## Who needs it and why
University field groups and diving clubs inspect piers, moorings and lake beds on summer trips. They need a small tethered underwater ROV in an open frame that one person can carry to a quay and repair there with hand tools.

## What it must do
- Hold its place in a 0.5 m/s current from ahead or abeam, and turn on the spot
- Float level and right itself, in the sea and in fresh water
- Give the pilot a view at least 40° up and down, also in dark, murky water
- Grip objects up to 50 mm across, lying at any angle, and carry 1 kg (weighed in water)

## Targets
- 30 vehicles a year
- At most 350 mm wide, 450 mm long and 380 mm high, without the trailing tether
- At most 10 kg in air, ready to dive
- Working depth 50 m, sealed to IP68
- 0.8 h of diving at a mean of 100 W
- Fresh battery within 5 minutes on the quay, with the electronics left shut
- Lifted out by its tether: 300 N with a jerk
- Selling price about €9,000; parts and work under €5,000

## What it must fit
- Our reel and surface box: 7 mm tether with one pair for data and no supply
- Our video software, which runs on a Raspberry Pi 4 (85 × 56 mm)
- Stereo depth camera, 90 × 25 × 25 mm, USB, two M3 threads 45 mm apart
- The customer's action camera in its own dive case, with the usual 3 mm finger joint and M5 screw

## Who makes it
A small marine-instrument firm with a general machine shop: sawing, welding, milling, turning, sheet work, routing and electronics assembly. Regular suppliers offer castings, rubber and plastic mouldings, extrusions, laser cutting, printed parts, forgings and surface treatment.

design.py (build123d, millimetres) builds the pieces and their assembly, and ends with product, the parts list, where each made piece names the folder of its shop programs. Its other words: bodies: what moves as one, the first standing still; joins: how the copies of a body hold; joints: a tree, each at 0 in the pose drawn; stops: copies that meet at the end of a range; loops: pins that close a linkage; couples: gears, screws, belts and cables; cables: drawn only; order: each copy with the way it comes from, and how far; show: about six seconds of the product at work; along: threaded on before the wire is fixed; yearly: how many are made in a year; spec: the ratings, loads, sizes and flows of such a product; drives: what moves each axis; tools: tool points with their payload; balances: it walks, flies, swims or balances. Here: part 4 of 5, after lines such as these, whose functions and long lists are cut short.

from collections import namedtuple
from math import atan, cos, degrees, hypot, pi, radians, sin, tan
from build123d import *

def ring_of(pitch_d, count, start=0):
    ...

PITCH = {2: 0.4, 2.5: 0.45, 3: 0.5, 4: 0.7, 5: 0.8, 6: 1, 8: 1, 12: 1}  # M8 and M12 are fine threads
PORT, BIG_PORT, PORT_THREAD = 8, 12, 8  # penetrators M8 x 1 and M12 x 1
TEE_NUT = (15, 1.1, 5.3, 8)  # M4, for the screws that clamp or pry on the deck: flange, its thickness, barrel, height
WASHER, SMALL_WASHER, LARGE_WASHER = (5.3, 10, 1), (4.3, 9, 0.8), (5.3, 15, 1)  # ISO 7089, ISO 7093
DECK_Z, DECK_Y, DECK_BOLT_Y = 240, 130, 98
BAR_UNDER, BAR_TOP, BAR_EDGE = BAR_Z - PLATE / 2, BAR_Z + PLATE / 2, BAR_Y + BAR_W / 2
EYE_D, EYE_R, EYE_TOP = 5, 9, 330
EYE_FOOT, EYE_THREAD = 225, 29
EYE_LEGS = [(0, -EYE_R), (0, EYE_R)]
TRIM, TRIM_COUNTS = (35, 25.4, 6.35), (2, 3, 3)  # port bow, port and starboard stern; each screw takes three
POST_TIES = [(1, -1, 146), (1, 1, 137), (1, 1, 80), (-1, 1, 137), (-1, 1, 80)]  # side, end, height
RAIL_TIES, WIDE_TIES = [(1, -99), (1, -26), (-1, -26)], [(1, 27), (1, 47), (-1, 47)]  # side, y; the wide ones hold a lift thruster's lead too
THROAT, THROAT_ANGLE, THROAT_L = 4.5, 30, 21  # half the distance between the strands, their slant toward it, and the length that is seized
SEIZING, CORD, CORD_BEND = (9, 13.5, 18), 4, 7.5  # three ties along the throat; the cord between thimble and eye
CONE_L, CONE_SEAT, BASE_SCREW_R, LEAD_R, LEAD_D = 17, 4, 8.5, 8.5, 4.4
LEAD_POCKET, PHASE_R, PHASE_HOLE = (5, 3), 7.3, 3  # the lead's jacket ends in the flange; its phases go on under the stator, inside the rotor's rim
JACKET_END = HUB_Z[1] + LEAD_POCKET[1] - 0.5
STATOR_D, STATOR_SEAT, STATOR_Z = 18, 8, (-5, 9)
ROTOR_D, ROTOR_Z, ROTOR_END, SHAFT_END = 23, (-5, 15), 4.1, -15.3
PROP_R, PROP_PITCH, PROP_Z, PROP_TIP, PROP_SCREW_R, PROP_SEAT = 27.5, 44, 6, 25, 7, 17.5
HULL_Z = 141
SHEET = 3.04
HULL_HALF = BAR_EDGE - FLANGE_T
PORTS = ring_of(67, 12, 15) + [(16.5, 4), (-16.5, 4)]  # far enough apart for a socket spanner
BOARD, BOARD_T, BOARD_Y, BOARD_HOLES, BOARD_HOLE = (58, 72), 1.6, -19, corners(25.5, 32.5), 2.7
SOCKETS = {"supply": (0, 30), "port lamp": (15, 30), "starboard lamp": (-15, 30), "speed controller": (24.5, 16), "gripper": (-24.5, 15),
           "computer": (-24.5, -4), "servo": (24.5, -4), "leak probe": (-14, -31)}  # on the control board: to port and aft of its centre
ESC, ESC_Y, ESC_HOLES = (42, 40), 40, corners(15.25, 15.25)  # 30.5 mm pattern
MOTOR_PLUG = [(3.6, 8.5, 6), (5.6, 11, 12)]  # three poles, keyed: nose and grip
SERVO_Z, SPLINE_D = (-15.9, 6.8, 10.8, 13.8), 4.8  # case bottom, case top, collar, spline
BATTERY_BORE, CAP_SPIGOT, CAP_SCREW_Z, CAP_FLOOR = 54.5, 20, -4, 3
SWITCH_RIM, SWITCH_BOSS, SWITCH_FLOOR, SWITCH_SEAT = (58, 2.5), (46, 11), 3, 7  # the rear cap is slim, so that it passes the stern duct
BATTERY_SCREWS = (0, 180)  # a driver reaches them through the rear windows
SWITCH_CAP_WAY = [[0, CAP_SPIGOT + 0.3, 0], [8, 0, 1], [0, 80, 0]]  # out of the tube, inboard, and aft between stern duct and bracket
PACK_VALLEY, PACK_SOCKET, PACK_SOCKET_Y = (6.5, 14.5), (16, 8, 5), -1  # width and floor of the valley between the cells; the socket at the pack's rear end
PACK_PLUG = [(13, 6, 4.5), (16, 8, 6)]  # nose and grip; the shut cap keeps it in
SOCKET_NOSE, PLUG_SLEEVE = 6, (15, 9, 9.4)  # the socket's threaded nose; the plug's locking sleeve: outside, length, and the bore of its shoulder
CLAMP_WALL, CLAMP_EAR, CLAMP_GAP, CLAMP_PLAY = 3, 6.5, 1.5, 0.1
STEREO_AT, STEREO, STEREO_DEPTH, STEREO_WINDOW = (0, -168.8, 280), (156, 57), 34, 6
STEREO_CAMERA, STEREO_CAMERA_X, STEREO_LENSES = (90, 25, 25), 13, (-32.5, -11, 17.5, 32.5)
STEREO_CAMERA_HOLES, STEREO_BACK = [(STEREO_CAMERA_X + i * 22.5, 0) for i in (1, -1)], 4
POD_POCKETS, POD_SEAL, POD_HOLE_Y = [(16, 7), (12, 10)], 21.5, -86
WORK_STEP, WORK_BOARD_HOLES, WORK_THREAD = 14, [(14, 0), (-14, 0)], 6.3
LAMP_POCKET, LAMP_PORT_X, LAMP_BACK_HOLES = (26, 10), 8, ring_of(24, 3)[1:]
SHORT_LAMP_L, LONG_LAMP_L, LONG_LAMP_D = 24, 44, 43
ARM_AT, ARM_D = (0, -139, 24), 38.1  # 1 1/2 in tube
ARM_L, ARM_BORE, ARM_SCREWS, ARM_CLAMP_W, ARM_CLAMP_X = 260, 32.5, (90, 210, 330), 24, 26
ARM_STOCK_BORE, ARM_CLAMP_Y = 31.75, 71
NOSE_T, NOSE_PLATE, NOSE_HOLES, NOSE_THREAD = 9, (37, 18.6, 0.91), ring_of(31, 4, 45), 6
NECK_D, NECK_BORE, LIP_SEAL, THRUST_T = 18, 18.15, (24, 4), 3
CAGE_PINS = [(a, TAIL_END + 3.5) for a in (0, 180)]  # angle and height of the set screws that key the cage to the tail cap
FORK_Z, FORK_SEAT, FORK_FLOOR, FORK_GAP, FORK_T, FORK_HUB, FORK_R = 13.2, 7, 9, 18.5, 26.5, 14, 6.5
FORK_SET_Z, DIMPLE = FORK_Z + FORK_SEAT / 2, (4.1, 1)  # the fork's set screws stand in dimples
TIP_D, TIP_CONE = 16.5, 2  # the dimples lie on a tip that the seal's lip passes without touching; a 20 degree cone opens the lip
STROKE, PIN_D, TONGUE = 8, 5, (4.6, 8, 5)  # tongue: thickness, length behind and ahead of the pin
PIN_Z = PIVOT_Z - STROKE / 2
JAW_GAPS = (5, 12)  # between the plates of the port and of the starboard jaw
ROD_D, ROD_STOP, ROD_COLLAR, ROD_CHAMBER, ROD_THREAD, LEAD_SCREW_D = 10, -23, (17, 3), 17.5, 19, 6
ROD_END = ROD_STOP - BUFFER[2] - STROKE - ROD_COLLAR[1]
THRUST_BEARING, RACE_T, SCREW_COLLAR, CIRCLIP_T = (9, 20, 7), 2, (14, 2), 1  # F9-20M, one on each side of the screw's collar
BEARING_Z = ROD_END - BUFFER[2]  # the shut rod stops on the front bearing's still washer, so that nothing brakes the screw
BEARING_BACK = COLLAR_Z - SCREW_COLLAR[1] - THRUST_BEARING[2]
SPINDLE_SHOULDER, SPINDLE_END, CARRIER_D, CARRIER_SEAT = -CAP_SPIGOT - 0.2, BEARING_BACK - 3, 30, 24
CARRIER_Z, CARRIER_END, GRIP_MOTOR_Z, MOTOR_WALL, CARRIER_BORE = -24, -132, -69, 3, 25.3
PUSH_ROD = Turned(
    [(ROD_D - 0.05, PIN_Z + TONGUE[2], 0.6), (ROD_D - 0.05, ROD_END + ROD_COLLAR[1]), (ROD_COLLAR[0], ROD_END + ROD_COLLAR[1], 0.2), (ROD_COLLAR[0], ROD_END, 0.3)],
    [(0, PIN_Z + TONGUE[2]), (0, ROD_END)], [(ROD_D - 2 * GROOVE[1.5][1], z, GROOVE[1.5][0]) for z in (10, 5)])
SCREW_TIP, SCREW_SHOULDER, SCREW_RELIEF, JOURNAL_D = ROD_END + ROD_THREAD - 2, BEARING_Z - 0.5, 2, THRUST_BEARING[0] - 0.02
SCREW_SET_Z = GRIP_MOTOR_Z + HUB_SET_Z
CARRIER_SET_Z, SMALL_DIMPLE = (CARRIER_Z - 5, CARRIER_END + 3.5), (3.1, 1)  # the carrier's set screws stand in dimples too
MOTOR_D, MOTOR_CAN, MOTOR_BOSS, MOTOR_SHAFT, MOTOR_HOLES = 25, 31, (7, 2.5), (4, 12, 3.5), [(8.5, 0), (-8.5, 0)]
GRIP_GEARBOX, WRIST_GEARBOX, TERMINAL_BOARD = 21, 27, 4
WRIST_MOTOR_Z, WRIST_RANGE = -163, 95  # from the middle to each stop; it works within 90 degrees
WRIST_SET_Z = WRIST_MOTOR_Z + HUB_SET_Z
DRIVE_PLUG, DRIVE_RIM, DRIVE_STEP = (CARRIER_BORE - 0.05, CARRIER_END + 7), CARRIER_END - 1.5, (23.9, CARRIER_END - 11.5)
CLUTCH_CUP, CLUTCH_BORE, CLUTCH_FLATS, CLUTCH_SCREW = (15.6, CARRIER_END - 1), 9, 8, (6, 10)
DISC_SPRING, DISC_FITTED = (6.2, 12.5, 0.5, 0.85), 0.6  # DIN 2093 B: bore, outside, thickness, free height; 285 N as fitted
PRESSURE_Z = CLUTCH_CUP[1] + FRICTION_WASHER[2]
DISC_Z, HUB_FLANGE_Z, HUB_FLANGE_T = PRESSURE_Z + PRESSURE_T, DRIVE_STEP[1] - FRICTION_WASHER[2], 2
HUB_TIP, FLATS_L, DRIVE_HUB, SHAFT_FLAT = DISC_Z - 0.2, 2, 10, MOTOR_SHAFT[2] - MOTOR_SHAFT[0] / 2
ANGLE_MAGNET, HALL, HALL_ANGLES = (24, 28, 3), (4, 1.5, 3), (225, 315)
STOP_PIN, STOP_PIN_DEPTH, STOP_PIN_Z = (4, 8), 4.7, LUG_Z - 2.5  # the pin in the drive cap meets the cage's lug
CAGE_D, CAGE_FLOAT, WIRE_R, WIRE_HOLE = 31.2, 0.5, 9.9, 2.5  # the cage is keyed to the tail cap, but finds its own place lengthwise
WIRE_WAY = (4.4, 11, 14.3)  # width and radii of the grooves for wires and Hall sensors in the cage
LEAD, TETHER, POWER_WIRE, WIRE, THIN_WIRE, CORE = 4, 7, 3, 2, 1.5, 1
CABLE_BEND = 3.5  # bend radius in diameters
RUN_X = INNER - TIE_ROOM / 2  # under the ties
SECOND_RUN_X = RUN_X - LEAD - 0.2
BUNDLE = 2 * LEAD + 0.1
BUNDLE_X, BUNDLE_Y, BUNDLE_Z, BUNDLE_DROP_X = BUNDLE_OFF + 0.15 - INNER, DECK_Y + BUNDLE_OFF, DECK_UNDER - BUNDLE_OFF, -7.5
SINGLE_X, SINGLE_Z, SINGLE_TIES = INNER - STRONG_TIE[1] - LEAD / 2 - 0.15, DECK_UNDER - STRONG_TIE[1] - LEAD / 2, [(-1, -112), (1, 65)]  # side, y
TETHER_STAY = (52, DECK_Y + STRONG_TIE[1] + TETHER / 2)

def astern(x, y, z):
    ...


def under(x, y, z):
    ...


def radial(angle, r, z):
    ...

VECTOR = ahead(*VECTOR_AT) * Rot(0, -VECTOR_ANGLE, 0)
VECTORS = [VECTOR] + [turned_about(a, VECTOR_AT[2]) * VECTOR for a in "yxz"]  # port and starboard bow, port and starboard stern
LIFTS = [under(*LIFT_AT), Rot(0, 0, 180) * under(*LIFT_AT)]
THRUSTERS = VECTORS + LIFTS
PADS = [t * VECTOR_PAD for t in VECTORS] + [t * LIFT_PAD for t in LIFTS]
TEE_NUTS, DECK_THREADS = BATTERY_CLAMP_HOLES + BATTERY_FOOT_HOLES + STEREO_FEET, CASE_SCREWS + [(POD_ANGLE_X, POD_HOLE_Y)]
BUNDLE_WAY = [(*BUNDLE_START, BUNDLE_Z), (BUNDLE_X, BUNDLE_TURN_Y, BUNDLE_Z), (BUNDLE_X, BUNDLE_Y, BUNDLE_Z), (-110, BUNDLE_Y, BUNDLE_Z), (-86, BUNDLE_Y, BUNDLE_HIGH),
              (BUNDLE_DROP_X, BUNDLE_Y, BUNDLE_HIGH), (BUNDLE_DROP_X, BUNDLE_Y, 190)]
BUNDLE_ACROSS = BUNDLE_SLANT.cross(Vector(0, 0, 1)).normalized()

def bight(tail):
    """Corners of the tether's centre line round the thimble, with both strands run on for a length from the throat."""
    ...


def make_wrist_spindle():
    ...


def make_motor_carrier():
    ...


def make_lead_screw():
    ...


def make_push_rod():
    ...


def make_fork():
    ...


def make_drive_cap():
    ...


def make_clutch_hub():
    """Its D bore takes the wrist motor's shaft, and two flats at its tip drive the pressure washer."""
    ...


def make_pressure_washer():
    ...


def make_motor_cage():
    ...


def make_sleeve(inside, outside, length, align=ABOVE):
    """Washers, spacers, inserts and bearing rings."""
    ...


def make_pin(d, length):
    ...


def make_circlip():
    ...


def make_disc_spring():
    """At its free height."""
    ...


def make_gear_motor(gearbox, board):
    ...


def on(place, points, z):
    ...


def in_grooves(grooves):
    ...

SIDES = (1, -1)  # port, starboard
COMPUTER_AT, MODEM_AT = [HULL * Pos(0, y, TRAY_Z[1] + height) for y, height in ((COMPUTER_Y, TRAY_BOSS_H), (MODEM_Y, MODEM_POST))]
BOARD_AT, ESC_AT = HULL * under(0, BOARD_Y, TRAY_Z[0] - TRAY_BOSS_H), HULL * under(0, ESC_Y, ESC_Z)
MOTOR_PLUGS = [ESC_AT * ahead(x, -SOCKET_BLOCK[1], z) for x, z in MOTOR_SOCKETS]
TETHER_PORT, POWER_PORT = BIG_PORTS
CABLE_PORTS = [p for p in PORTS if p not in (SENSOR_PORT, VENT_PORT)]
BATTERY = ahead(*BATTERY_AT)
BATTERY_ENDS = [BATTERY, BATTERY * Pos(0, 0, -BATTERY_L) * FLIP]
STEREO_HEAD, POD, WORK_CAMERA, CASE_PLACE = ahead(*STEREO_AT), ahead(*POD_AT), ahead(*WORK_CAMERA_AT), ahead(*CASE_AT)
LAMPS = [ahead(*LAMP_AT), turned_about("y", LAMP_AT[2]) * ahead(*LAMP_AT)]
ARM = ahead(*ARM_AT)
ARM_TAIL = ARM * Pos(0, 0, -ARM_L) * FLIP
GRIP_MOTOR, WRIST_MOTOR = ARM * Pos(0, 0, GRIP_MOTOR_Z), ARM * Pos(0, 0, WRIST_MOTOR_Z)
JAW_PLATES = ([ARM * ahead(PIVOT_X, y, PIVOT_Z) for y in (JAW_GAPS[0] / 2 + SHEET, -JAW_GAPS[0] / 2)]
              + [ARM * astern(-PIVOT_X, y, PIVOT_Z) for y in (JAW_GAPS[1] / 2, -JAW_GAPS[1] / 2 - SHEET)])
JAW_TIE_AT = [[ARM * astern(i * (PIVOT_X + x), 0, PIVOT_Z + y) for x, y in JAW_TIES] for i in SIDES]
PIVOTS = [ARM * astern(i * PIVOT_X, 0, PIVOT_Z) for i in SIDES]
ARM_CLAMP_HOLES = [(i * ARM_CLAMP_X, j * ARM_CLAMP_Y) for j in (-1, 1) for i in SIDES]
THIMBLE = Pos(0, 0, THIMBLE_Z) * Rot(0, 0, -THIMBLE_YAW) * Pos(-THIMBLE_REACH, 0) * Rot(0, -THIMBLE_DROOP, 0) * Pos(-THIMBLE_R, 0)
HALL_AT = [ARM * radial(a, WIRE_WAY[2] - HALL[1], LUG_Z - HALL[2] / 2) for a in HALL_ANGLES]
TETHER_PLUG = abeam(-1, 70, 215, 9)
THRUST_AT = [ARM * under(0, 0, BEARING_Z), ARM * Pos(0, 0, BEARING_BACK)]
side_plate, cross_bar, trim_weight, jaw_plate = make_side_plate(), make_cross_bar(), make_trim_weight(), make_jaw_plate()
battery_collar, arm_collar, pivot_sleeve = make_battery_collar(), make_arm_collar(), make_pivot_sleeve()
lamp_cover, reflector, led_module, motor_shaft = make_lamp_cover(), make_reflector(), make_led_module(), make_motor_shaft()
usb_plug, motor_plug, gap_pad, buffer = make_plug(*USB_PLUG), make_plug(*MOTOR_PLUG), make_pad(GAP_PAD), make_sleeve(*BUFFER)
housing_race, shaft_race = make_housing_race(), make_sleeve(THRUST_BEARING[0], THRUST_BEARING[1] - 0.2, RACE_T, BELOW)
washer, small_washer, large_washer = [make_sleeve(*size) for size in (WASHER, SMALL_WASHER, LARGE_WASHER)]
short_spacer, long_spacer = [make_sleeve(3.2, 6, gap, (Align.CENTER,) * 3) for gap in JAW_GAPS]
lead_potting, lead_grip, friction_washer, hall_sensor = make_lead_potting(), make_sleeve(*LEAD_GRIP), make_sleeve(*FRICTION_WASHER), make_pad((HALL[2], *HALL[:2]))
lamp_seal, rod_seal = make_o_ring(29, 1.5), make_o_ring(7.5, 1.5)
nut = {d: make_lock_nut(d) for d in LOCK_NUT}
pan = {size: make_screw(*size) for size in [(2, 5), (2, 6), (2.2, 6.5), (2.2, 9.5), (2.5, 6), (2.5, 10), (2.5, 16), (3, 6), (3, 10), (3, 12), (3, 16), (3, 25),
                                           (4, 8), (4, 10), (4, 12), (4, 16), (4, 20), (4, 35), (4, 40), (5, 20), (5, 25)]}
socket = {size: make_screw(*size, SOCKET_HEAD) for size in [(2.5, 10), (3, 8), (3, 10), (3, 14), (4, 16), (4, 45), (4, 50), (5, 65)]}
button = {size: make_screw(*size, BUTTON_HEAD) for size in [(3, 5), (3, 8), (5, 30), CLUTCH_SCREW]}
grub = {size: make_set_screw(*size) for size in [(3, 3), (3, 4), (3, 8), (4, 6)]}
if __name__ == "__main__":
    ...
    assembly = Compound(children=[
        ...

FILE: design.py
        *[place * pan[2.5, 6] for place in on(ARM, NOSE_HOLES, NOSE_T + NOSE_PLATE[2])],  # Nose screw
        ARM * Pos(0, 0, FORK_Z - THRUST_T) * make_sleeve(NECK_D + 0.2, 24, THRUST_T),  # Thrust washer-1
        ARM * make_wrist_spindle(),  # Wrist spindle-1
        ARM * make_fork(),  # Fork-1
        *[ARM * radial(a, TIP_D / 2 - DIMPLE[1] + 6, FORK_SET_Z) * grub[4, 6] for a in (0, 180)],  # Fork set screw
        ARM * make_motor_carrier(),  # Motor carrier-1
        *[ARM * radial(a, CARRIER_SEAT / 2 - SMALL_DIMPLE[1] + 4, CARRIER_SET_Z[0]) * grub[3, 4] for a in (0, 180)],  # Carrier set screw
        ARM * make_drive_cap(),  # Drive cap-1
        *[ARM * radial(a, DRIVE_PLUG[0] / 2 - SMALL_DIMPLE[1] + 3, CARRIER_SET_Z[1]) * grub[3, 3] for a in (0, 180)],  # Drive cap set screw
        ARM * radial(90, DRIVE_STEP[0] / 2 - STOP_PIN_DEPTH, STOP_PIN_Z) * make_pin(*STOP_PIN),  # Stop pin-1
        ARM * Pos(0, 0, DRIVE_RIM - ANGLE_MAGNET[2]) * make_sleeve(*ANGLE_MAGNET),  # Angle magnet-1
        *[place * hall_sensor for place in HALL_AT],  # Hall sensor
        ARM * make_clutch_hub(),  # Clutch hub-1
        *[ARM * Pos(0, 0, z) * friction_washer for z in (HUB_FLANGE_Z, CLUTCH_CUP[1])],  # Friction washer
        ARM * Pos(0, 0, PRESSURE_Z) * make_pressure_washer(),  # Pressure washer-1
        ARM * Pos(0, 0, DISC_Z) * make_disc_spring(),  # Disc spring-1
        ARM * Pos(0, 0, DISC_Z + DISC_FITTED) * button[CLUTCH_SCREW],  # Clutch screw-1
        GRIP_MOTOR * make_gear_motor(GRIP_GEARBOX, 0),  # Grip motor-1
        GRIP_MOTOR * motor_shaft,  # Grip motor shaft-1
        WRIST_MOTOR * make_gear_motor(WRIST_GEARBOX, TERMINAL_BOARD),  # Wrist motor-1
        WRIST_MOTOR * motor_shaft,  # Wrist motor shaft-1
        *[place * pan[3, 6] for motor in (GRIP_MOTOR, WRIST_MOTOR) for place in on(motor, MOTOR_HOLES, MOTOR_WALL)],  # Motor screw

        ARM * radial(90, SHAFT_FLAT + 3, WRIST_SET_Z) * grub[3, 3],  # Coupling set screw-1
        ARM * make_motor_cage(),  # Motor cage-1
        *[ARM_TAIL * radial(a, CAGE_D / 2 - 0.2, z) * grub[3, 8] for a, z in CAGE_PINS],  # Cage set screw
        ARM * make_lead_screw(),  # Lead screw-1
        ARM * radial(90, SHAFT_FLAT + 3, SCREW_SET_Z) * grub[3, 3],  # Lead screw set screw-1
        *[place * housing_race for place in THRUST_AT],  # Bearing housing washer
        *[place * Pos(0, 0, THRUST_BEARING[2]) * shaft_race for place in THRUST_AT],  # Bearing shaft washer
        ARM * Pos(0, 0, BEARING_BACK - 0.05) * make_circlip(),  # Bearing circlip-1
        ARM * make_push_rod(),  # Push rod-1
        *[ARM * place * rod_seal for place in in_grooves(PUSH_ROD.grooves)],  # Rod seal
        ARM * Pos(0, 0, ROD_END + ROD_COLLAR[1]) * buffer,  # Front buffer-1
        ARM * Pos(0, 0, BEARING_Z) * buffer,  # Rear buffer-1
        ARM * astern(0, -9, PIN_Z) * make_pin(PIN_D, 18),  # Jaw pin-1
        *[place * jaw_plate for place in JAW_PLATES],  # Jaw plate
        *[place * short_spacer for place in JAW_TIE_AT[0]],  # Short spacer
        *[place * long_spacer for place in JAW_TIE_AT[1]],  # Long spacer
        *[place * Pos(0, 0, JAW_GAPS[0] / 2 + SHEET) * pan[3, 16] for place in JAW_TIE_AT[0]],  # Short jaw screw
        *[place * Pos(0, 0, JAW_GAPS[1] / 2 + SHEET) * pan[3, 25] for place in JAW_TIE_AT[1]],  # Long jaw screw
        *[place * under(0, 0, -gap / 2 - SHEET) * nut[3] for ties, gap in zip(JAW_TIE_AT, JAW_GAPS) for place in ties],  # Jaw nut
        *[place * pivot_sleeve for place in PIVOTS],  # Pivot sleeve
        *[place * under(0, 0, -FORK_T / 2) * pan[4, 35] for place in PIVOTS],  # Pivot screw
        *[place * Pos(0, 0, FORK_T / 2) * nut[4] for place in PIVOTS],  # Pivot nut
        *[Pos(0, j * ARM_CLAMP_Y, ARM_AT[2]) * arm_collar for j in (-1, 1)],  # Arm collar
        *[Pos(x, y, BAR_TOP) * small_washer for x, y in ARM_CLAMP_HOLES],  # Arm clamp washer
        *[Pos(x, y, BAR_TOP + SMALL_WASHER[2]) * socket[4, 45] for x, y in ARM_CLAMP_HOLES],  # Arm clamp screw
        *[under(x, y, ARM_AT[2] - CLAMP_EAR) * nut[4] for x, y in ARM_CLAMP_HOLES],  # Arm clamp nut
    ])


# The product

def copies(name, *numbers):
    return [f"{name}-{n}" for n in numbers]


def span(name, first, last):
    return copies(name, *range(first, last + 1))


def share(name, k, each):
    """The copies of a piece that belong to unit k, counted from 0."""
    return span(name, k * each + 1, (k + 1) * each)


def point(place, x=0, y=0, z=0):
    return [round(v, 3) for v in (place * Pos(x, y, z)).position]


def way(place, x=0, y=0, z=1):
    return [round(v, 5) for v in (place * Pos(x, y, z)).position - place.position]


def thread(d, start, end, male=False):
    return {"male": male, "d": d, "pitch": PITCH[d], "from": list(start), "to": list(end)}


def made(name, material, finish):
    return name, {"folder": name.lower().replace(" ", "_"), "material": material, "finish": finish}


def unit(name, material, finish, grams, *threads):
    return {"bought": name, "material": material, "finish": finish, "grams": grams, **({"threads": list(threads)} if threads else {})}


ALUMINIUM, STAINLESS, BLACK = "aluminium 6061-T6", "stainless steel 316", "black plastic"
MADE = dict(
    [made(name, "HDPE", BLACK) for name in ("Side plate", "Deck", "Cross bar")]
    + [made(name, "foam", "#f58a14 paint") for name in ("Float", "Top slab")]  # of FLOAT_FOAM
    + [made(name, "PA12", BLACK) for name in (
        "Vector duct", "Lift duct", "Motor cone", "Right propeller", "Left propeller", "Tray", "Camera cradle", "Battery collar", "Stereo cradle",
        "Port lamp holder", "Starboard lamp holder", "Case mount", "Case foot", "Motor cage", "Arm collar", "Tether thimble")]
    + [made(name, ALUMINIUM, "black anodised") for name in (
        "Bearing tube", "Hull tube", "Front flange", "Rear cap", "Battery tube", "Stereo housing", "Work camera body", "Long lamp body", "Arm tube", "Tail cap",
        "Fork", "Motor carrier", "Drive cap", "Jaw plate")]
    + [made(name, ALUMINIUM, "aluminium") for name in ("Dome ring", "Battery cap", "Switch cap", "Pod body", "Finned lamp body", "Reflector", "Heat bar")]
    + [made(name, "aluminium 5052-H32", "black anodised") for name in ("Stereo angle", "Pod angle")]
    + [made(name, STAINLESS, "stainless steel") for name in (
        "Hull bracket", "Stern bracket", "Tether eye", "Nose plate", "Wrist spindle", "Lead screw", "Pivot sleeve", "Clutch hub", "Pressure washer")]
    + [made(name, "acrylic", "clear") for name in ("Stereo window", "Pod cover", "Work camera window", "Lamp cover")]
    + [made(name, "foam", "black foam") for name in ("Pack pad", "Stereo pad")]
    + [made(name, STAINLESS, "black paint") for name in ("Ballast", "Ballast arm", "Trim weight")]
    + [made("Nose cap", "acetal (POM)", BLACK), made("Push rod", "phosphor bronze", "bronze")])
MADE["Lead screw"]["threads"] = [thread(LEAD_SCREW_D, (0, 0, SCREW_TIP), (0, 0, SCREW_SHOULDER + SCREW_RELIEF), True)]
MADE["Push rod"]["threads"] = [thread(LEAD_SCREW_D, (0, 0, ROD_END), (0, 0, ROD_END + ROD_THREAD))]
MADE["Tether eye"]["threads"] = [thread(EYE_D, (x, y, 0), (x, y, EYE_THREAD), True) for x, y in EYE_LEGS]
# All set screws, and the screws of ducts, propellers, cones, motors and the clutch, go in with thread locker.
# Wetted stainless screws and fittings go into aluminium with jointing compound, and the vehicle is rinsed after a dive in the sea.
FASTENERS = {
    "ISO7045 M2x5": ["Cradle screw"], "ISO7045 M2x6": ["Propeller screw"], "TAPPING 2.2x6.5": ["Board screw", "Camera screw"], "TAPPING 2.2x9.5": ["Servo screw", "Case foot screw"],
    "ISO7045 M2.5x6": ["Nose screw", "Work camera screw"], "ISO7045 M2.5x10": ["Work window screw"], "ISO4762 M2.5x10": ["Lamp cover screw"], "ISO7045 M2.5x16": ["Cone screw"],
    "ISO7045 M3x6": ["Battery cap screw", "Arm cap screw", "Motor screw"], "ISO4762 M3x8": ["Pod back screw"], "ISO7380 M3x8": ["Ring screw"], "ISO4762 M3x10": ["Flange screw"],
    "ISO7045 M3x10": ["Tray screw", "Pod screw", "Lamp back screw"], "ISO7045 M3x12": ["Stereo window screw"], "ISO4762 M3x14": ["Heat bar screw"],
    "ISO7045 M3x16": ["Duct screw", "Short jaw screw"], "ISO7045 M3x25": ["Long jaw screw"], "ISO7045 M4x8": ["Stereo back screw"], "ISO7045 M4x12": ["Angle screw"],
    "ISO7045 M4x16": ["Leg screw", "Work camera bolt", "Case mount screw"], "ISO7045 M4x35": ["Pivot screw"], "ISO7045 M4x40": ["Trim screw"],
    "ISO4762 M4x45": ["Arm clamp screw"], "ISO4762 M4x16": ["Battery foot screw"], "ISO4762 M4x50": ["Battery clamp screw"],
    "ISO7045 M5x20": ["Case screw"], "ISO7045 M5x25": ["Lamp bolt"],
    "ISO7380 M3x5": ["Stereo camera screw"], "ISO7380 M5x30": ["Frame bolt"], "ISO4026 M3x3": ["Drive cap set screw", "Coupling set screw", "Lead screw set screw"],
    "ISO4026 M3x4": ["Carrier set screw"], "ISO4026 M3x8": ["Cage set screw"], "ISO4026 M4x6": ["Fork set screw"], "ISO2338 4x8": ["Stop pin"],
    "ISO7045 M4x10": ["Tie screw", "Ballast screw"], "ISO7045 M4x20": ["Ballast bolt"], "ISO7380 M6x10": ["Clutch screw"], "ISO2338 3x10": ["Pack key"],
    "ISO10511 M3": ["Jaw nut"], "ISO10511 M4": ["Pivot nut", "Arm clamp nut", "Ballast nut", "Trim nut"], "ISO7040 M5": ["Eye nut", "Lamp nut"],
    "ISO4032 M5": ["Eye stop nut"], "DIN1587 M5": ["Case nut"],
    "ISO7089 M4": ["Battery foot washer", "Arm clamp washer", "Work camera washer", "Shaft washer", "Ballast washer", "Trim washer"], "ISO7089 M5": ["Frame washer", "Lamp washer"],
    "DIN6799 3.2": ["Shaft clip"], "INSERT M3x4": ["Nose insert"], "INSERT M3x5": ["Duct insert"]}
SEALS = {"Hull seal": "80x2", "Dome seal": "72x2", "Battery seal": "51x2", "Arm seal": "29x2", "Lamp seal": "29x1.5", "Pod seal": "20x1.5",
         "Work camera seal": "40x1.5", "Rod seal": "7.5x1.5"}
THRUSTER_MOTOR = "flooded brushless outrunner motor 1814, 500 KV, 16.8 V 10 A, potted stator"
GRIP_DRIVE = "planetary gear motor 25 mm, 12 V, 34:1, 290 rpm, 0.27 N m rated, steel gears for 0.8 N m, 1.1 N m and 5 A at stall"
WRIST_DRIVE = "gear motor 25 mm, 12 V, 378:1, 20 rpm, 0.7 N m rated, gears for 1.2 N m, 1.8 A at stall, with terminal board"
TILT_DRIVE = "hobby servo micro 13 g, metal gears, 0.18 N m, with its one-armed horn"
DEPTH_CAMERA = "stereo depth camera 90 x 25 x 25, USB, 5 V 2 W"
ACTION_CASE = "action-camera dive case, 60 m"
THRUST_RACE = "miniature thrust ball bearing F9-20M, 9 x 20 x 7, 3 kN static"
BATTERY_CONNECTOR = "wet-mate bulkhead connector M12 x 1, 4 pins, 40 A, with threaded locking sleeve and its O-ring"
PORT_MALE, BIG_MALE = [thread(d, (0, 0, 0), (0, 0, -PORT_THREAD), True) for d in (PORT, BIG_PORT)]
MOTOR_THREADS = [thread(3, (x, y, 0), (x, y, -5)) for x, y in MOTOR_HOLES]
BOUGHT = {
    **{name: {"bought": size, "material": STAINLESS, "finish": "stainless steel"} for size, names in FASTENERS.items() for name in names},
    **{name: {"bought": f"ORING {size}", "material": "rubber FKM", "finish": "#2f8f78 rubber"} for name, size in SEALS.items()},
    "Stereo seal": unit("O-ring 101 x 2", "rubber NBR", "black rubber", 1.3),
    "Wrist seal": unit("rotary pressure seal 18 x 24 x 4, 10 bar, stainless spring", "rubber NBR", "black rubber", 1),
    "Jaw pin": unit("grooved pin ISO 8742 5 x 18, grooved in its middle third, A4", STAINLESS, "stainless steel", 2.7),
    **{name: unit("polyurethane washer 9.5 x 16 x 2, 90 Shore A", "TPU", "amber plastic", 0.3) for name in ("Front buffer", "Rear buffer")},
    "Bearing housing washer": unit(THRUST_RACE, "bearing steel", "steel", 6), "Bearing shaft washer": unit(THRUST_RACE, "bearing steel", "steel", 3.5),
    "Bearing circlip": {**unit("bore circlip DIN 472 20 x 1", "spring steel", "blackened steel", 0.9), "flexible": True},
    "Float bolt": {"bought": "ISO4762 M5x65", "material": STAINLESS, "finish": "blackened steel"},
    "Tee nut": unit("tee nut M4 x 8 with knurled barrel, flange 15, stainless", STAINLESS, "stainless steel", 2, thread(4, (0, 0, TEE_NUT[1]), (0, 0, TEE_NUT[1] - TEE_NUT[3]))),
    "Float washer": unit("large washer ISO7093 M5, 15 x 1, nylon", "PA6", BLACK, 0.2),
    "Eye washer": unit("large washer ISO7093 M5, 15 x 1, stainless", STAINLESS, "stainless steel", 1.2),
    "Thrust washer": unit("thrust washer 18 x 24 x 3, acetal", "acetal (POM)", "white plastic", 0.8),
    "Short spacer": unit("spacer sleeve 3.2 x 6 x 5", "PA6", BLACK, 0.1), "Long spacer": unit("spacer sleeve 3.2 x 6 x 12", "PA6", BLACK, 0.3),
    "Long strap": {**unit("hook-and-loop strap 25 mm, short", "fabric", "black fabric", 3), "flexible": True},
    "Cross strap": {**unit("hook-and-loop strap 28 mm, long, with buckle", "fabric", "black fabric", 7), "flexible": True},
    "Post tie": {**unit("cable tie 2.5 x 160, nylon, 80 N", "PA6", BLACK, 0.4), "flexible": True},
    **{name: {**unit("cable tie 2.5 x 100, nylon, 80 N", "PA6", BLACK, 0.3), "flexible": True} for name in ("Rail tie", "Wide rail tie", "Middle tie", "Lamp lead tie")},
    "Tether tie": {**unit("cable tie 3.6 x 140, nylon, 180 N", "PA6", BLACK, 0.5), "flexible": True},
    **{name: unit("screw-mount tie for M4, 3.6 wide, nylon, 180 N, drawn tight round its leads", "PA6", BLACK, 0.7) for name in ("Lead tie", "Single lead tie", "Tether stay")},
    "Tether cord": unit("braided polyester cord 4 mm, 3 kN, closed with a double fisherman's knot", "fabric", "#e8752c fabric", 2),
    "Lead potting": unit("two-part marine epoxy potting compound", "epoxy resin", BLACK, 0.05),
    "Lead grip": unit("cable sealing sleeve 4 x 6.5 x 5, 60 Shore A", "rubber CR", "black rubber", 0.15),
    "Friction washer": unit("friction washer 9.2 x 15 x 1, organic lining, dry, friction 0.3", "phenolic laminate", "#4a3b2c plastic", 0.2),
    "Disc spring": {**unit("disc spring DIN 2093 B, 12.5 x 6.2 x 0.5, 293 N", "spring steel 51CrV4", "blackened steel", 0.36), "flexible": True},
    "Angle magnet": unit("ring magnet 28 x 24 x 3, magnetised across, bonded ferrite", "ferrite", "dark grey plastic", 1.8),
    "Hall sensor": unit("linear Hall sensor DRV5055A2, TO-92, 5 V 6 mA", "epoxy resin", BLACK, 0.1),
    "Shaft bush": unit("flanged plain bush 4 x 5.5 x 6, flange 9.5, PPS for use under water", "PPS with solid lubricant", "dark grey plastic", 0.18),  # takes up under 0.1 % water
    "Stator": unit(THRUSTER_MOTOR, "copper on silicon steel, in epoxy", "#2d5a3c plastic", 17),
    "Rotor": unit(THRUSTER_MOTOR, "stainless steel and magnets", "stainless steel", 26,
                  *[thread(2, (i * PROP_SCREW_R, 0, ROTOR_Z[1]), (i * PROP_SCREW_R, 0, ROTOR_Z[1] - ROTOR_END)) for i in SIDES]),
    "Dome": unit("optical dome port 74 x 3, with flange", "acrylic", "clear", 31),
    "Penetrator": unit("compression cable penetrator M8 x 1 with its O-ring, for 4 mm cable", ALUMINIUM, "black anodised", 3, PORT_MALE),
    "Tether penetrator": unit("compression cable penetrator M12 x 1 with its O-ring, for 7 mm cable", ALUMINIUM, "black anodised", 6, BIG_MALE),
    "Power penetrator": unit("potted cable penetrator M12 x 1 with its O-ring, for two 4 mm cores", ALUMINIUM, "black anodised", 6, BIG_MALE),
    "Relief valve": unit("pressure relief valve M8 x 1, opens outward at 1 bar, with its O-ring", ALUMINIUM, "black anodised", 5, PORT_MALE),
    "Depth sensor": unit("depth and temperature sensor 30 bar, M8 x 1, I2C, with its O-ring", STAINLESS, "stainless steel", 8, PORT_MALE),
    "Vent plug": unit("vent and vacuum-test plug M8 x 1 with its O-ring", ALUMINIUM, "red anodised", 4, PORT_MALE),
    "Computer": unit("single-board computer Raspberry Pi 4 with microSD card, 5 V 4 W", "FR4", "green plastic", 46),
    "Tether modem": unit("two-wire Ethernet modem module, 5 V 1 W", "FR4", "blue plastic", 12),
    "Speed controller": unit("6-in-1 brushless speed controller, 6 x 20 A, 4S, reversing, with current sensor and motor sockets", "FR4", BLACK, 30),
    "Attitude sensor": unit("gyroscope, accelerometer and compass board 22 x 14, I2C, 3.3 V", "FR4", "blue plastic", 2),
    "Leak probe": unit("leak probe with sponge tip, self-adhesive, two wires", "FR4", "blue plastic", 0.3),
    "Gap pad": unit("thermal gap pad 20 x 30 x 2, 3 W/mK, insulating, self-adhesive", "silicone rubber", "grey rubber", 3),
    "USB plug": unit("USB-A plug for soldering, with hood", "PA6", BLACK, 4),
    "Ethernet plug": unit("RJ45 plug with boot", "PC", "grey plastic", 3),
    "Thruster plug": unit("motor plug, 3 poles, keyed, 15 A, for soldering", "PA6", "yellow plastic", 1.5),
    "Tilt servo": unit(TILT_DRIVE, "pa6, glass-filled", BLACK, 12.7),
    "Servo output": unit(TILT_DRIVE, "brass", "brass", 0.7, thread(2, (0, 0, SERVO_Z[3]), (0, 0, SERVO_Z[3] - 4))),
    "Pilot camera": unit("board camera 25 x 24 with M12 lens, 3.3 V 0.5 W", "FR4", "#1c2a44 plastic", 9),
    "Work camera": unit("round USB board camera 34 mm with M12 lens, 5 V 0.7 W", "FR4", BLACK, 12),
    "Light sensor": unit("ambient light sensor board 16 mm, I2C", "FR4", "dark grey plastic", 1),
    "Battery pack": unit("lithium-ion pack 4S2P of 3 Ah 30 A 18650 cells, 14.4 V 6 Ah, with 60 A protection board with switch input, thermistor, 35 A fuse and socket",
                         "cells in shrink sleeve", "blue plastic", 410),
    "Pack plug": unit("battery plug, 2 poles, keyed, right-angled, 40 A, for soldering", "PA6", "yellow plastic", 3),
    "Battery socket": unit(BATTERY_CONNECTOR, STAINLESS, "stainless steel", 22, BIG_MALE, thread(BIG_PORT, (0, 0, 6 + SOCKET_NOSE), (0, 0, 6), True)),
    "Battery plug": unit(BATTERY_CONNECTOR, "rubber CR", "#e8602c plastic", 5),
    "Plug sleeve": unit(BATTERY_CONNECTOR, "acetal (POM)", "#e8602c plastic", 1, thread(BIG_PORT, (0, 0, 0), (0, 0, PLUG_SLEEVE[1] - 2))),
    "Tether plug": unit("sealed tether plug, 2 pins, keyed, to the surface station", "PA6", BLACK, 18),
    "Master switch": unit("sealed rotary switch M12 x 1, 5 A, with its O-ring", ALUMINIUM, "red anodised", 14, BIG_MALE),
    "Stereo camera": unit(DEPTH_CAMERA, "aluminium", "aluminium", 70,
                          *[thread(3, (x - STEREO_CAMERA_X, y, 0), (x - STEREO_CAMERA_X, y, 4)) for x, y in STEREO_CAMERA_HOLES]),
    "Stereo camera face": unit(DEPTH_CAMERA, "glass", "#141a24 plastic", 3),
    "LED module": unit("COB LED module 12 to 17 V 6 W with driver, on metal-core board 25 mm", "aluminium", "#e6dc4a plastic", 3),
    "Case shell": unit(ACTION_CASE, "PC", "clear", 52), "Case lens frame": unit(ACTION_CASE, "PC", BLACK, 9), "Case glass": unit(ACTION_CASE, "glass", "clear", 3.5),
    "Case button": unit(ACTION_CASE, STAINLESS, "stainless steel", 2), "Case latch": unit(ACTION_CASE, "PC", BLACK, 4),
    "Grip motor": unit(GRIP_DRIVE, "zinc steel", "steel", 84, *MOTOR_THREADS), "Grip motor shaft": unit(GRIP_DRIVE, "steel C45", "steel", 1.5),
    "Wrist motor": unit(WRIST_DRIVE, "zinc steel", "steel", 98, *MOTOR_THREADS), "Wrist motor shaft": unit(WRIST_DRIVE, "steel C45", "steel", 1.5),
}

THRUSTER_NAMES = ["port bow thruster", "starboard bow thruster", "port stern thruster", "starboard stern thruster", "port lift thruster", "starboard lift thruster"]
DUCTS = span("Vector duct", 1, 4) + span("Lift duct", 1, 2)
PROPELLERS = ["Right propeller-1", "Left propeller-1", "Left propeller-2", "Right propeller-2", "Right propeller-3", "Left propeller-3"]
UP, DOWN, FORE, AFT, TO_PORT, TO_STARBOARD = [0, 0, 1], [0, 0, -1], [0, -1, 0], [0, 1, 0], [1, 0, 0], [-1, 0, 0]


def put(names, source=None, travel=30):
    return {"put": [names] if isinstance(names, str) else names, **({"from": source, "travel": travel} if source else {})}


def group(name, *steps):
    return {"group": name, "steps": list(steps)}


def radial_steps(name, first, place, angles, travel=12):
    return [put(f"{name}-{first + k}", way(place * radial(a, 0, 0)), travel) for k, a in enumerate(angles)]


def thruster_steps(k):
    out, back, n = way(THRUSTERS[k]), way(THRUSTERS[k], z=-1), k + 1
    return [
        group(f"motor {n}", put(f"Bearing tube-{n}"), put(f"Stator-{n}", out, 20), {"put": [f"Lead potting-{n}"], "in_place": "poured"},
              put(f"Shaft bush-{2 * k + 1}", out, 10), put(f"Shaft bush-{2 * k + 2}", back, 10),
              put(f"Rotor-{n}", out, 30), put(f"Shaft washer-{n}", back, 10), put(f"Shaft clip-{n}", way(THRUSTERS[k], -1, 0, 0), 15)),
        group(f"cone {n}", put(f"Motor cone-{n}"), put(f"Lead grip-{n}", out, 10)),
        group(f"thruster {n}", put(DUCTS[k]), put(share("Duct insert", k, 4), way(PADS[k]), 10), put(f"@motor {n}", out, 45), put(f"@cone {n}", back, 15),
              put(share("Cone screw", k, 2), back), put(PROPELLERS[k], out, 35), put(share("Propeller screw", k, 2), out, 15))]


def lamp_steps(k, body, holder):
    n = k + 1
    return group(f"lamp {n}", put(body), put(f"Penetrator-{len(CABLE_PORTS) + n}", AFT, 15), put(f"LED module-{n}", FORE, 15), put(f"Reflector-{n}", FORE, 15),
                 put(f"Lamp seal-{n}", FORE, 10), put(f"Lamp cover-{n}", FORE, 10), put(share("Lamp cover screw", k, 4), FORE, 15),
                 put(holder, AFT, 60), put(share("Lamp back screw", k, 2), AFT, 15))


def side_steps(k, thrusters):
    out, inward = (TO_PORT, TO_STARBOARD)[::SIDES[k]]
    return group(f"side {k + 1}", put(f"Side plate-{k + 1}"), put(f"@lamp {k + 1}", inward, 40), put(f"Lamp washer-{k + 1}", out, 10), put(f"Lamp bolt-{k + 1}", out),
                 put(f"Lamp nut-{k + 1}", inward, 12),
                 *[step for t in thrusters for step in (put(f"@thruster {t + 1}", inward, 40), put(share("Duct screw", t, 4), out, 20))])


def trim_steps(k):
    weights = span("Trim weight", sum(TRIM_COUNTS[:k]) + 1, sum(TRIM_COUNTS[:k + 1]))
    return [put(f"Trim washer-{k + 1}", UP, 10), put(f"Trim screw-{k + 1}", UP, 40), *[put(weight, DOWN, 27) for weight in weights], put(f"Trim nut-{k + 1}", DOWN, 20)]


STEREO_GLAND, POD_GLAND, WORK_GLAND, ARM_GLAND = span("Penetrator", len(CABLE_PORTS) + 3, len(CABLE_PORTS) + 6)
ORDER = [
    *[step for k in range(6) for step in thruster_steps(k)],
    lamp_steps(0, "Finned lamp body-1", "Port lamp holder-1"), lamp_steps(1, "Long lamp body-1", "Starboard lamp holder-1"),
    side_steps(0, (0, 2, 4)), side_steps(1, (1, 3, 5)),
    group("tilt camera", put("Camera cradle-1"), put("Pilot camera-1", FORE, 10), put(span("Camera screw", 1, 2), FORE, 15)),
    group("electronics", put("Rear cap-1"), put(span("Hull seal", 3, 4), FORE), put(["Tether penetrator-1", "Power penetrator-1"], AFT, 15),
          put(span("Penetrator", 1, len(CABLE_PORTS)) + ["Depth sensor-1", "Vent plug-1"], AFT, 20), put("Stern bracket-1", AFT), put(span("Flange screw", 5, 8), AFT, 15),
          put("Heat bar-1", FORE), put(span("Heat bar screw", 1, 2), FORE, 20), put("Gap pad-1", UP, 10), put("Gap pad-2", DOWN, 10),
          put("Tray-1", FORE, 130), put(span("Tray screw", 1, 2), FORE, 15), put("Leak probe-1", AFT, 10),
          put("Attitude sensor-1", FORE, 10), put(span("Board screw", 15, 16), FORE, 20),
          put("Computer-1", UP, 50), put(span("Board screw", 1, 4), UP, 20), put("Tether modem-1", UP, 30), put(span("Board screw", 5, 6), UP, 20),
          put(["Control board-1", "Speed controller-1"], DOWN, 40), put(span("Board screw", 7, 14), DOWN, 20),
          {"put": ["Tilt servo-1", "Servo output-1"], "path": [[17, 0, 0], [0, -25, 0]]}, put(span("Servo screw", 1, 2), TO_PORT, 20), put("@tilt camera", TO_PORT, 45), put("Cradle screw-1", TO_PORT, 10)),
    group("dome end", put("Front flange-1"), put(span("Hull seal", 1, 2), AFT), put("Hull bracket-1", FORE, 10), put(span("Flange screw", 1, 4), FORE, 15),
          put("Dome seal-1", FORE, 10), put("Dome-1", FORE, 10), put("Dome ring-1", FORE, 45), put(span("Ring screw", 1, 6), FORE, 15)),
    *[group(f"battery cap {n}", put(cap), put(share("Battery seal", n - 1, 2), inward, 25), put(fittings, out, 15), put(seat, inward, 15))
      for n, cap, inward, out, fittings, seat in ((1, "Battery cap-1", AFT, FORE, ["Battery socket-1", "Battery plug-1", "Plug sleeve-1"], ["Pack pad-1", "Pack key-1"]),
                                                  (2, "Switch cap-1", FORE, AFT, ["Master switch-1", "Relief valve-1", "Vent plug-2"], ["Pack pad-2"]))],
    group("battery", put("Battery tube-1"), put("Battery collar-1", FORE), put("Battery collar-2", AFT),
          put("@battery cap 1", FORE), *radial_steps("Battery cap screw", 1, BATTERY, BATTERY_SCREWS)),
    group("stereo insert", put(["Stereo camera-1", "Stereo camera face-1"]), put("Stereo cradle-1", AFT, 35), put(span("Stereo camera screw", 1, 2), AFT, 10),
          put(span("Stereo pad", 1, 2), AFT, 10)),
    group("stereo head", put("Stereo housing-1"), put(STEREO_GLAND, TO_STARBOARD, 15), put("@stereo insert", FORE, 35), put("Stereo seal-1", FORE, 10),
          put("Stereo window-1", FORE, 10), put(span("Stereo window screw", 1, 16), FORE, 15), put(span("Stereo angle", 1, 2), AFT, 10), put(span("Stereo back screw", 1, 2), AFT, 15)),
    group("pod", put("Pod body-1"), put(POD_GLAND, AFT, 15), put("Light sensor-1", FORE, 15), put("Pod seal-1", FORE, 10), put("Pod cover-1", FORE, 10),
          put(span("Pod screw", 1, 2), FORE, 15)),
    group("work camera", put("Work camera body-1"), put(WORK_GLAND, AFT, 15), put("Work camera-1", FORE), put(span("Work camera screw", 1, 2), FORE),
          put("Work camera seal-1", FORE, 10), put("Work camera window-1", FORE, 10), put(span("Work window screw", 1, 8), FORE, 15)),
    group("rod", put("Push rod-1"), put("Rear buffer-1", AFT, 10), put("Front buffer-1", FORE, 75), put(span("Rod seal", 1, 2), FORE, 35)),
    group("screw drive", put("Lead screw-1"), put(["Bearing housing washer-1", "Bearing shaft washer-1"], FORE), put(["Bearing housing washer-2", "Bearing shaft washer-2"], AFT),
          put("@rod", FORE, 20)),
    group("drive cap", put("Drive cap-1"), put("Angle magnet-1", AFT, 15), put("Stop pin-1", UP, 10), put("Friction washer-1", AFT, 10), put("Clutch hub-1", AFT, 20),
          put("Friction washer-2", FORE, 12), put("Pressure washer-1", FORE, 12), put("Disc spring-1", FORE, 10), put("Clutch screw-1", FORE, 20)),
    group("grip motor", put("Motor carrier-1"), put(["Grip motor-1", "Grip motor shaft-1"], AFT, 90), put(span("Motor screw", 1, 2), FORE, 50),
          put("@drive cap", AFT, 15), *radial_steps("Drive cap set screw", 1, ARM, (0, 180))),
    group("nose", put("Nose cap-1"), *radial_steps("Nose insert", 1, ARM, ARM_SCREWS), put(span("Arm seal", 1, 2), AFT, 15), put("Wrist seal-1", FORE, 10), put("Nose plate-1", FORE, 10),
          put(span("Nose screw", 1, 4), FORE, 10)),
    group("port jaw", put("Jaw plate-2"), put(span("Short spacer", 1, 2), UP, 10), put("Jaw plate-1", UP, 10), put(span("Short jaw screw", 1, 2), UP, 20),
          put(span("Jaw nut", 1, 2), DOWN, 10), put("Pivot sleeve-1", UP, 20)),
    group("starboard jaw", put("Jaw plate-4"), put(span("Long spacer", 1, 2), UP, 10), put("Jaw plate-3", UP, 10), put(span("Long jaw screw", 1, 2), UP),
          put(span("Jaw nut", 3, 4), DOWN, 15), put("Pivot sleeve-2", UP, 20)),
    group("wrist motor", put("Motor cage-1"), put(["Wrist motor-1", "Wrist motor shaft-1"], AFT, 110), put(span("Motor screw", 3, 4), FORE, 35),
          put(span("Hall sensor", 1, 2), FORE, 10)),
    group("tail", put("Tail cap-1"), put(span("Arm seal", 3, 4), FORE, 25), put(ARM_GLAND, AFT, 15)),
    # Both drives are joined and wired on the bench, where the coil can be laid and seen, and go into the tube from behind as one cartridge
    group("cartridge", put("Wrist spindle-1"), put("@screw drive", AFT, 100), put("Bearing circlip-1", AFT, 20), put("@grip motor", AFT, 45),
          *radial_steps("Carrier set screw", 1, ARM, (0, 180)), put("Lead screw set screw-1", UP, 20), put("@wrist motor", AFT, 30), put("Coupling set screw-1", UP, 20),
          put("@tail", AFT, 15), *radial_steps("Cage set screw", 1, ARM_TAIL, [a for a, _ in CAGE_PINS])),
    group("gripper", put("Arm tube-1"), put("Arm collar-1", FORE, 90), put("Arm collar-2", AFT, 70), put("@cartridge", AFT, 300), *radial_steps("Arm cap screw", 4, ARM, ARM_SCREWS),
          put("@nose", FORE, 60), *radial_steps("Arm cap screw", 1, ARM, ARM_SCREWS), put("Thrust washer-1", FORE), put("Fork-1", FORE),
          *radial_steps("Fork set screw", 1, ARM, (0, 180)), put("@port jaw", TO_PORT, 40), put("@starboard jaw", TO_STARBOARD, 40),
          put(span("Pivot screw", 1, 2), DOWN, 40), put(span("Pivot nut", 1, 2), UP, 12), put("Jaw pin-1", UP)),
    group("slab", put("Top slab-1"), {"put": ["Long strap-1"], "in_place": "wound"}),
    group("floats", put("Float-1"), put("@slab", UP, 20), put("Tether eye-1", UP, 100), put(span("Eye stop nut", 1, 2), DOWN, 30), put(copies("Eye washer", 1, 3), DOWN, 25)),
    put("Deck-1"), put(span("Tee nut", 1, len(TEE_NUTS)), UP, 12), put("@floats", UP, 25), put(span("Float washer", 1, 4), UP, 10), put(span("Float bolt", 1, 4), UP, 70),
    {"put": ["Cross strap-1"], "in_place": "wound"},  # its upper holes are already on the eye's legs
    put(copies("Eye washer", 2, 4), DOWN, 15), put(span("Eye nut", 1, 2), DOWN, 15),
    put(span("Lead tie", 1, 4) + span("Single lead tie", 1, 2), DOWN, 12), put(span("Tie screw", 1, 4) + span("Tie screw", 7, 8), DOWN, 15),
    put(span("Lead tie", 5, 6) + ["Tether stay-1"], AFT, 12), put(copies("Tie screw", 5, 6, 9), AFT, 15),  # these ties are closed once the leads are laid
    put("@battery", DOWN, 40), put(span("Battery foot washer", 1, 2), TO_PORT, 12), put(span("Battery foot screw", 1, 2), DOWN, 20), put(span("Battery clamp screw", 1, 2), DOWN, 55),
    put("@electronics", DOWN, 110), put(span("Leg screw", 7, 8), AFT, 20),
    put("Case mount-1", FORE), put(span("Case mount screw", 1, 2), DOWN, 20), put("Case foot-1", UP, 10), put(span("Case foot screw", 1, 4), UP, 15),
    put(copies("Case shell", 1) + ["Case lens frame-1", "Case glass-1", "Case button-1", "Case latch-1"], UP), put("Case screw-1", TO_STARBOARD, 25), put("Case nut-1", TO_PORT, 10),
    put("@stereo head", FORE, 60), put(span("Angle screw", 1, 2), DOWN, 15), put("Pod angle-1", DOWN, 12), put("Angle screw-3", DOWN, 15),
    group("front bar", put("Cross bar-1"), put("@work camera", UP, 10), put(span("Work camera washer", 1, 2), DOWN, 10), put(span("Work camera bolt", 1, 2), DOWN, 20),
          *trim_steps(0)),
    group("rear bar", put("Cross bar-2"), put(span("Ballast arm", 1, 2), UP, 10), put(span("Ballast bolt", 1, 4), UP, 25), put(span("Ballast washer", 1, 4), DOWN, 12),
          put(span("Ballast nut", 1, 4), DOWN, 12), put(span("Ballast", 1, 2), DOWN, 10), put(span("Ballast screw", 1, 4), UP, 15), *trim_steps(1), *trim_steps(2)),
    group("undercarriage", put("@gripper"), put("@front bar", UP, 10), put("@rear bar", UP, 10),
          put(span("Arm clamp washer", 1, 4), UP, 10), put(span("Arm clamp screw", 1, 4), UP, 50), put(span("Arm clamp nut", 1, 4), DOWN, 15)),
    put("@undercarriage", DOWN, 80), put(span("Leg screw", 5, 6), AFT, 20),
    *[step for k, out in enumerate((TO_PORT, TO_STARBOARD)) for step in (
        put(f"@side {k + 1}", out, 110), put(share("Frame washer", k, 4), out, 10), put(share("Frame bolt", k, 4), out, 35))],
    # The tray still stands open in the frame: each lead is threaded through its penetrator, gets its plug and is plugged in. Then the hull is closed from ahead.
    put(span("Thruster plug", 1, 6), AFT, 8), {"put": ["Ethernet plug-1"], "path": [[0, 14.5, 0], [0, 0, 13.5], [0, -12, 0], [30, 0, 0], [0, 0, 20]]},
    *[{"put": plugs, "path": [[0, 9.5, 0], [0, 0, lift], [0, -8, 0], [0, 0, 20]]} for plugs, lift in ((span("USB plug", 1, 2), 14), (["USB plug-3"], 6))],
    put("Hull tube-1", FORE, 240), put("@dome end", FORE, 100), put(span("Leg screw", 1, 4), FORE, 20),
    put("@pod", FORE, 60), put("Pod back screw-1", AFT, 15),
    {"put": span("Post tie", 1, len(POST_TIES)) + span("Rail tie", 1, len(RAIL_TIES)) + span("Wide rail tie", 1, len(WIDE_TIES)) + ["Middle tie-1", "Lamp lead tie-1"],
     "in_place": "tied"},
    group("bight", put("Tether thimble-1"), {"put": span("Tether tie", 1, len(SEIZING)), "in_place": "tied"}),
    put("@bight", UP), {"put": ["Tether cord-1"], "in_place": "tied"},
    # The pack goes into the finished vehicle from astern, as at each battery change; the rear cap's switch is plugged to it just before the cap goes in
    put("Battery pack-1", AFT, 230), put("Pack plug-1", AFT, 15), {"put": ["@battery cap 2"], "path": SWITCH_CAP_WAY},
    *radial_steps("Battery cap screw", 3, BATTERY, BATTERY_SCREWS),
    put("Tether plug-1", UP),
]


def cable(d, *corners, side=1, finish="black rubber", start_on=("frame", 0)):
    """Straight runs between rounded corners. Side -1 mirrors them to starboard; start_on is the body that carries the first so many."""
    at = [Vector(side * x, y, z) for x, y, z in corners]
    runs = [(b - a).normalized() for a, b in zip(at, at[1:])]
    through = [(0, at[0], runs[0])]
    for k, (before, after) in enumerate(zip(runs, runs[1:]), 1):
        r, half = CABLE_BEND * d, radians(before.get_angle(after)) / 2
        crown = at[k] + (after - before).normalized() * r * (1 / cos(half) - 1)
        through += [(k, at[k] - before * r * tan(half), before), (k, crown, (before + after).normalized()), (k, at[k] + after * r * tan(half), after)]
    through.append((len(runs), at[-1], runs[-1]))
    return {"d": d, "finish": finish,
            "through": [[start_on[0] if k < start_on[1] else "frame", [round(v, 3) for v in p], [round(v, 5) for v in t]] for k, p, t in through]}


def cores(colours, step, *corners, **words):
    """Single wires side by side, each a step from the last."""
    return [cable(CORE, *[Vector(*p) + Vector(*step) * (k - (len(colours) - 1) / 2) for p in corners], finish=f"{colour} rubber", **words) for k, colour in enumerate(colours)]


def into_port(port, y):
    """From a corner at y into a penetrator of the rear cap."""
    return [(port[0], y, HULL_Z + port[1]), (port[0], HULL_HALF + 2, HULL_Z + port[1])]


def from_port(port, y):
    return into_port(port, y)[::-1]


def from_motor(thruster):
    return [point(thruster, LEAD_R, 0, z) for z in (JACKET_END, -48)]


def into_socket(name, z):
    """From a corner at height z up into a socket of the control board."""
    x, y = SOCKETS[name]
    return [(x, BOARD_Y + y, z), (x, BOARD_Y + y, point(BOARD_AT, z=BOARD_T)[2])]


def slack(r, turns, start, heights, centre=(0, 0)):
    """Corners of a loose coil about a centre, which begins and ends at the angle start; the bends round them off."""
    count = 6 * turns
    round_it = ring_of(2 * r / cos(radians(30)), 6, start + 30) * turns
    ends = ring_of(2 * r, 1, start)
    shares = [0] + [(k + 0.5) / count for k in range(count)] + [1]
    return [(centre[0] + x, centre[1] + y, heights[0] + (heights[1] - heights[0]) * share) for (x, y), share in zip(ends + round_it + ends, shares)]


def in_bundle(inboard, upper):
    """Corners of one of the bundle's four leads, which keeps its place round each bend."""
    at, place = [Vector(p) for p in BUNDLE_WAY], (BUNDLE_ACROSS * inboard + Vector(0, 0, upper)) * (BUNDLE - LEAD) / 2
    runs, laid = [(b - a).normalized() for a, b in zip(at, at[1:])], []
    for corner, before, after in zip(at, runs[:1] + runs, runs + runs[-1:]):
        mitre = (before + after).normalized()
        laid.append(tuple(corner + place - before * place.dot(mitre) / before.dot(mitre)))
        place -= mitre * 2 * place.dot(mitre)
    return laid

def to_terminals(angle, r):
    """Down a groove of the cage and round the wrist motor's back to its terminal board, which passes the wire on to the lead."""
    return [(*ring_of(2 * radius, 1, angle)[0], z) for radius, z in ((r, TERMINAL_Z - 5), (5, TERMINAL_Z - 5), (5, TERMINAL_Z))]


def wrist_coil():
    """The grip motor's two wires wind loosely twice round the clutch hub, so that the hand can turn from stop to stop."""
    beside = MOTOR_D / 2 + 0.8
    coil = slack(WIRE_R + 0.4, 2, 270, (DRIVE_STEP[1] - 4.2, WRIST_MOTOR_Z + MOTOR_WALL + 4))
    start = [(0, -WIRE_R, GRIP_MOTOR_Z - GRIP_GEARBOX - MOTOR_CAN - 3), (0, -WIRE_R, coil[0][2])]
    end = [(0, -beside, coil[-1][2]), *to_terminals(270, beside)]
    return cores(("red", "black"), (1.05, 0, 0), *[point(ARM, *p) for p in start + coil[1:-2] + end], start_on=("hand", 8))


def to_starboard(port):
    return -port[0], port[1]


def from_plug(place, plug, *reach):
    """From the back of a plug, straight out to a corner."""
    return [point(place, z=plug[1][2] + z) for z in (0, *reach)]


SIDE_PORT, TOP_PORT, HIGH_PORT, LIFT_PORT, BOW_PORT, STERN_PORT, INNER_PORT = [PORTS[k] for k in (0, 1, 2, 9, 10, 11, 12)]  # port side; starboard mirrors them
YELLOW, RED = "#f2d21b rubber", "red rubber"
TERMINAL_Z, HALL_R = WRIST_MOTOR_Z - WRIST_GEARBOX - MOTOR_CAN - TERMINAL_BOARD, WIRE_WAY[2] - HALL[1] / 2
VALLEY_Y, BIGHT = -PACK_VALLEY[1] - POWER_WIRE / 2 - 0.2, [point(THIMBLE, x, y) for x, y in bight(THROAT_L + 17)]
ESC_PAD_Y, ESC_PAD_Z = ESC_Y + ESC[1] / 2 - 3, point(ESC_AT, z=BOARD_T + POWER_WIRE / 2)[2]
HEADER_X, HEADER_Z, MODEM_TOP = -24.5, point(COMPUTER_AT, z=BOARD_T + 8.5)[2], point(MODEM_AT, z=BOARD_T + 4)[2]
UNDER_BOARD, OVER_JACKS = 113, 168  # heights of the wires beneath the control board and above the computer
LAMP_LEADS = [[point(lamp, LAMP_PORT_X, 0, z) for z in (-LAMP_POCKET[1], -length - 26)] for lamp, length in zip(LAMPS, (SHORT_LAMP_L, LONG_LAMP_L))]

# Supply rails
#   14.4 V, 30 A: battery pack (60 A cells and protection board, which the master switch turns on; 35 A fuse) > 40 A plug > two 2.5 mm2 cores > speed controller.
#     The microcontroller reads the speed controller's current sensor, and throttles the six thrusters to 24 A together.
#     The pack is drawn out aft to be charged or changed; its tube is then vacuum-tested at its vent plug.
#   14.4 V, 6.3 A: speed controller's pads > control board's fuse > the 5 V converter, and two branches with a resettable fuse each:
#     the lamps (0.9 A, switched by a MOSFET), and the gripper's two H-bridges, whose current mirrors the microcontroller reads, also while they chop.
#     Grip: the bridge chops at 2.9 A (0.64 N m), which starts it and breaks it away. After the first 0.1 s it is switched off at 2 A when closing
#       and at 1.2 A when opening, and in any case after 2.5 s; the screw then holds.
#     Wrist: 0.74 A at most. Its Hall sensors give the hand's true angle as soon as they have power, also after the clutch has slipped, so it never seeks a stop.
#       It stands still at switching on, is kept within 10 degrees until the depth sensor reads 0.5 m, and is switched off if the angle doesn't follow for 0.5 s.
#   5 V, 3 A: control board's converter > its microcontroller and leak probe, the tilt servo, the computer, which feeds modem and cameras by USB,
#     and, behind a resettable fuse of 0.1 A, the wrist's Hall sensors.
#   3.3 V, 25 mA: computer's header > attitude sensor, depth sensor and light sensor (I2C). The computer holds heading, depth and roll by them.
# Each thruster has one 20 A channel of the speed controller and a three-core lead; the microcontroller gives the six pulses.
# Inside the housings, the cores that run together are drawn as one wire, and the small plugs are left out
# The gripper's lead has two cores of 0.34 mm2 for the grip motor, and six of 0.1 mm2 for wrist motor and Hall sensors.
# The tether carries data only: surface > modem > computer > control board.
# Stop: the master switch cuts every drive; the pilot's stop key, or half a second without data, ends the pulses and opens the H-bridges.
CABLES = [
    *[lead for i in SIDES for lead in (
        cable(LEAD, *from_motor(VECTOR), (RUN_X, -50, 49.5), (RUN_X, 131, 64.2), (RUN_X, 131, 108), *into_port(BOW_PORT, 131), side=i),
        cable(LEAD, *from_motor(VECTORS[2]), (131, 74, 130), (RUN_X, 96, 130), (RUN_X, 112, 144), (RUN_X, 143, 144), (RUN_X, 143, 114), (60, 143, 114), *into_port(STERN_PORT, 143), side=i),
        cable(LEAD, *from_motor(LIFTS[0]), (RUN_X, 24, 192), (RUN_X, 24, 126), (RUN_X, 8, 108), (RUN_X, 8, 86), (SECOND_RUN_X, 8, 58.5), (SECOND_RUN_X, 66, 60.5),
              (60, 137, 84), *into_port(LIFT_PORT, 137), side=i),
        *[cable(POWER_WIRE, *from_port(port, 79), *from_plug(plug, MOTOR_PLUG, 8)[::-1], side=i) for port, plug in zip((LIFT_PORT, BOW_PORT, STERN_PORT), MOTOR_PLUGS[3:])])],
    cable(LEAD, *LAMP_LEADS[0], (121, -55, 67), (RUN_X, -38, 54), (RUN_X, 125, 67.1), (RUN_X, 125, 100), (60, 125, 108), *into_port(SIDE_PORT, 125)),
    cable(LEAD, *LAMP_LEADS[1], (-122, -62, 128), (-RUN_X, -90, 131), (-RUN_X, -118, 131), (-RUN_X, -153.5, 147.5), (-RUN_X, -153.5, 178), (-112, -140, 220), *in_bundle(-1, -1),
          *into_port(to_starboard(TOP_PORT), 137)),
    cable(LEAD, point(POD, z=-POD_POCKETS[0][1]), point(POD, z=-44), (92, -80, 217), (114, -78, 190), (SINGLE_X, -56, 214), (SINGLE_X, 50, SINGLE_Z), (SINGLE_X, 84, SINGLE_Z),
          (45, 100, 214), (38, 124, 205), *into_port(TOP_PORT, 124), finish=YELLOW),
    cable(LEAD, point(STEREO_HEAD, STEREO_CAMERA_X - STEREO_CAMERA[0] / 2, 0, -STEREO_DEPTH / 2), point(STEREO_HEAD, -137, 0, -STEREO_DEPTH / 2), (-137, -152, 218),
          (-SINGLE_X, -120, SINGLE_Z), *in_bundle(-1, 1)[2:], (-10, 143, 172), *into_port(to_starboard(INNER_PORT), 143)),
    cable(LEAD, point(WORK_CAMERA, z=-WORK_STEP), point(WORK_CAMERA, z=-70), (45, 30, 85), (45, 149, 85), *into_port(INNER_PORT, 149)),
    cable(LEAD, point(ARM, z=TERMINAL_Z), point(ARM_TAIL, z=31), *into_port(to_starboard(SIDE_PORT), 150)),
    *[cable(LEAD, point(BATTERY, 0, 2 * j, 27), point(BATTERY, 0, 2 * j, reach), loop, *in_bundle(1, j), (BUNDLE_DROP_X + 2.1 * j, DECK_Y + 3, 150),
            *into_port((2.1 * j, POWER_PORT[1]), DECK_Y + 3)) for j, reach, loop in ((-1, 46, (-96, -128, 205)), (1, 42, (-86, -122, 222)))],
    # The tether's pull ends at the thimble. Inboard of it a slack turn lies behind the slab, so that the thimble can stand up or swing ahead.
    cable(TETHER, *from_port(TETHER_PORT, 146), (*TETHER_STAY, 218), (*TETHER_STAY, 256), (30, 147, 311.5), (-55.5, 147, 311.5), (-55.5, 96, 310), (-4.5, 96, 306),
          (-4.5, 147, 304), (-114, 147, 304), *BIGHT, (-138, 165, 305), (-152, 215, 9), point(TETHER_PLUG, z=44), finish=YELLOW),
    # Inside the housings
    *[cable(POWER_WIRE, *from_port((i * 2.1, POWER_PORT[1]), 82), (i * 2.1, 70, ESC_PAD_Z), (i * 2.1, ESC_PAD_Y, ESC_PAD_Z), finish=colour) for i, colour in zip(SIDES, (RED, "black rubber"))],
    *[cable(WIRE, *[point(place, PHASE_R, 0, z) for z in (JACKET_END, STATOR_Z[0])], finish=RED) for place in THRUSTERS],
    *[cable(POWER_WIRE, *[point(BATTERY, 1.6 * i, y, -CAP_FLOOR - POWER_WIRE / 2) for y in (-3, VALLEY_Y)],
            *[point(BATTERY_ENDS[1], -1.6 * i, y, SWITCH_FLOOR - 2) for y in (VALLEY_Y, PACK_SOCKET_Y - PACK_PLUG[1][1] / 2)], finish=colour)
      for i, colour in zip(SIDES, (RED, "black rubber"))],
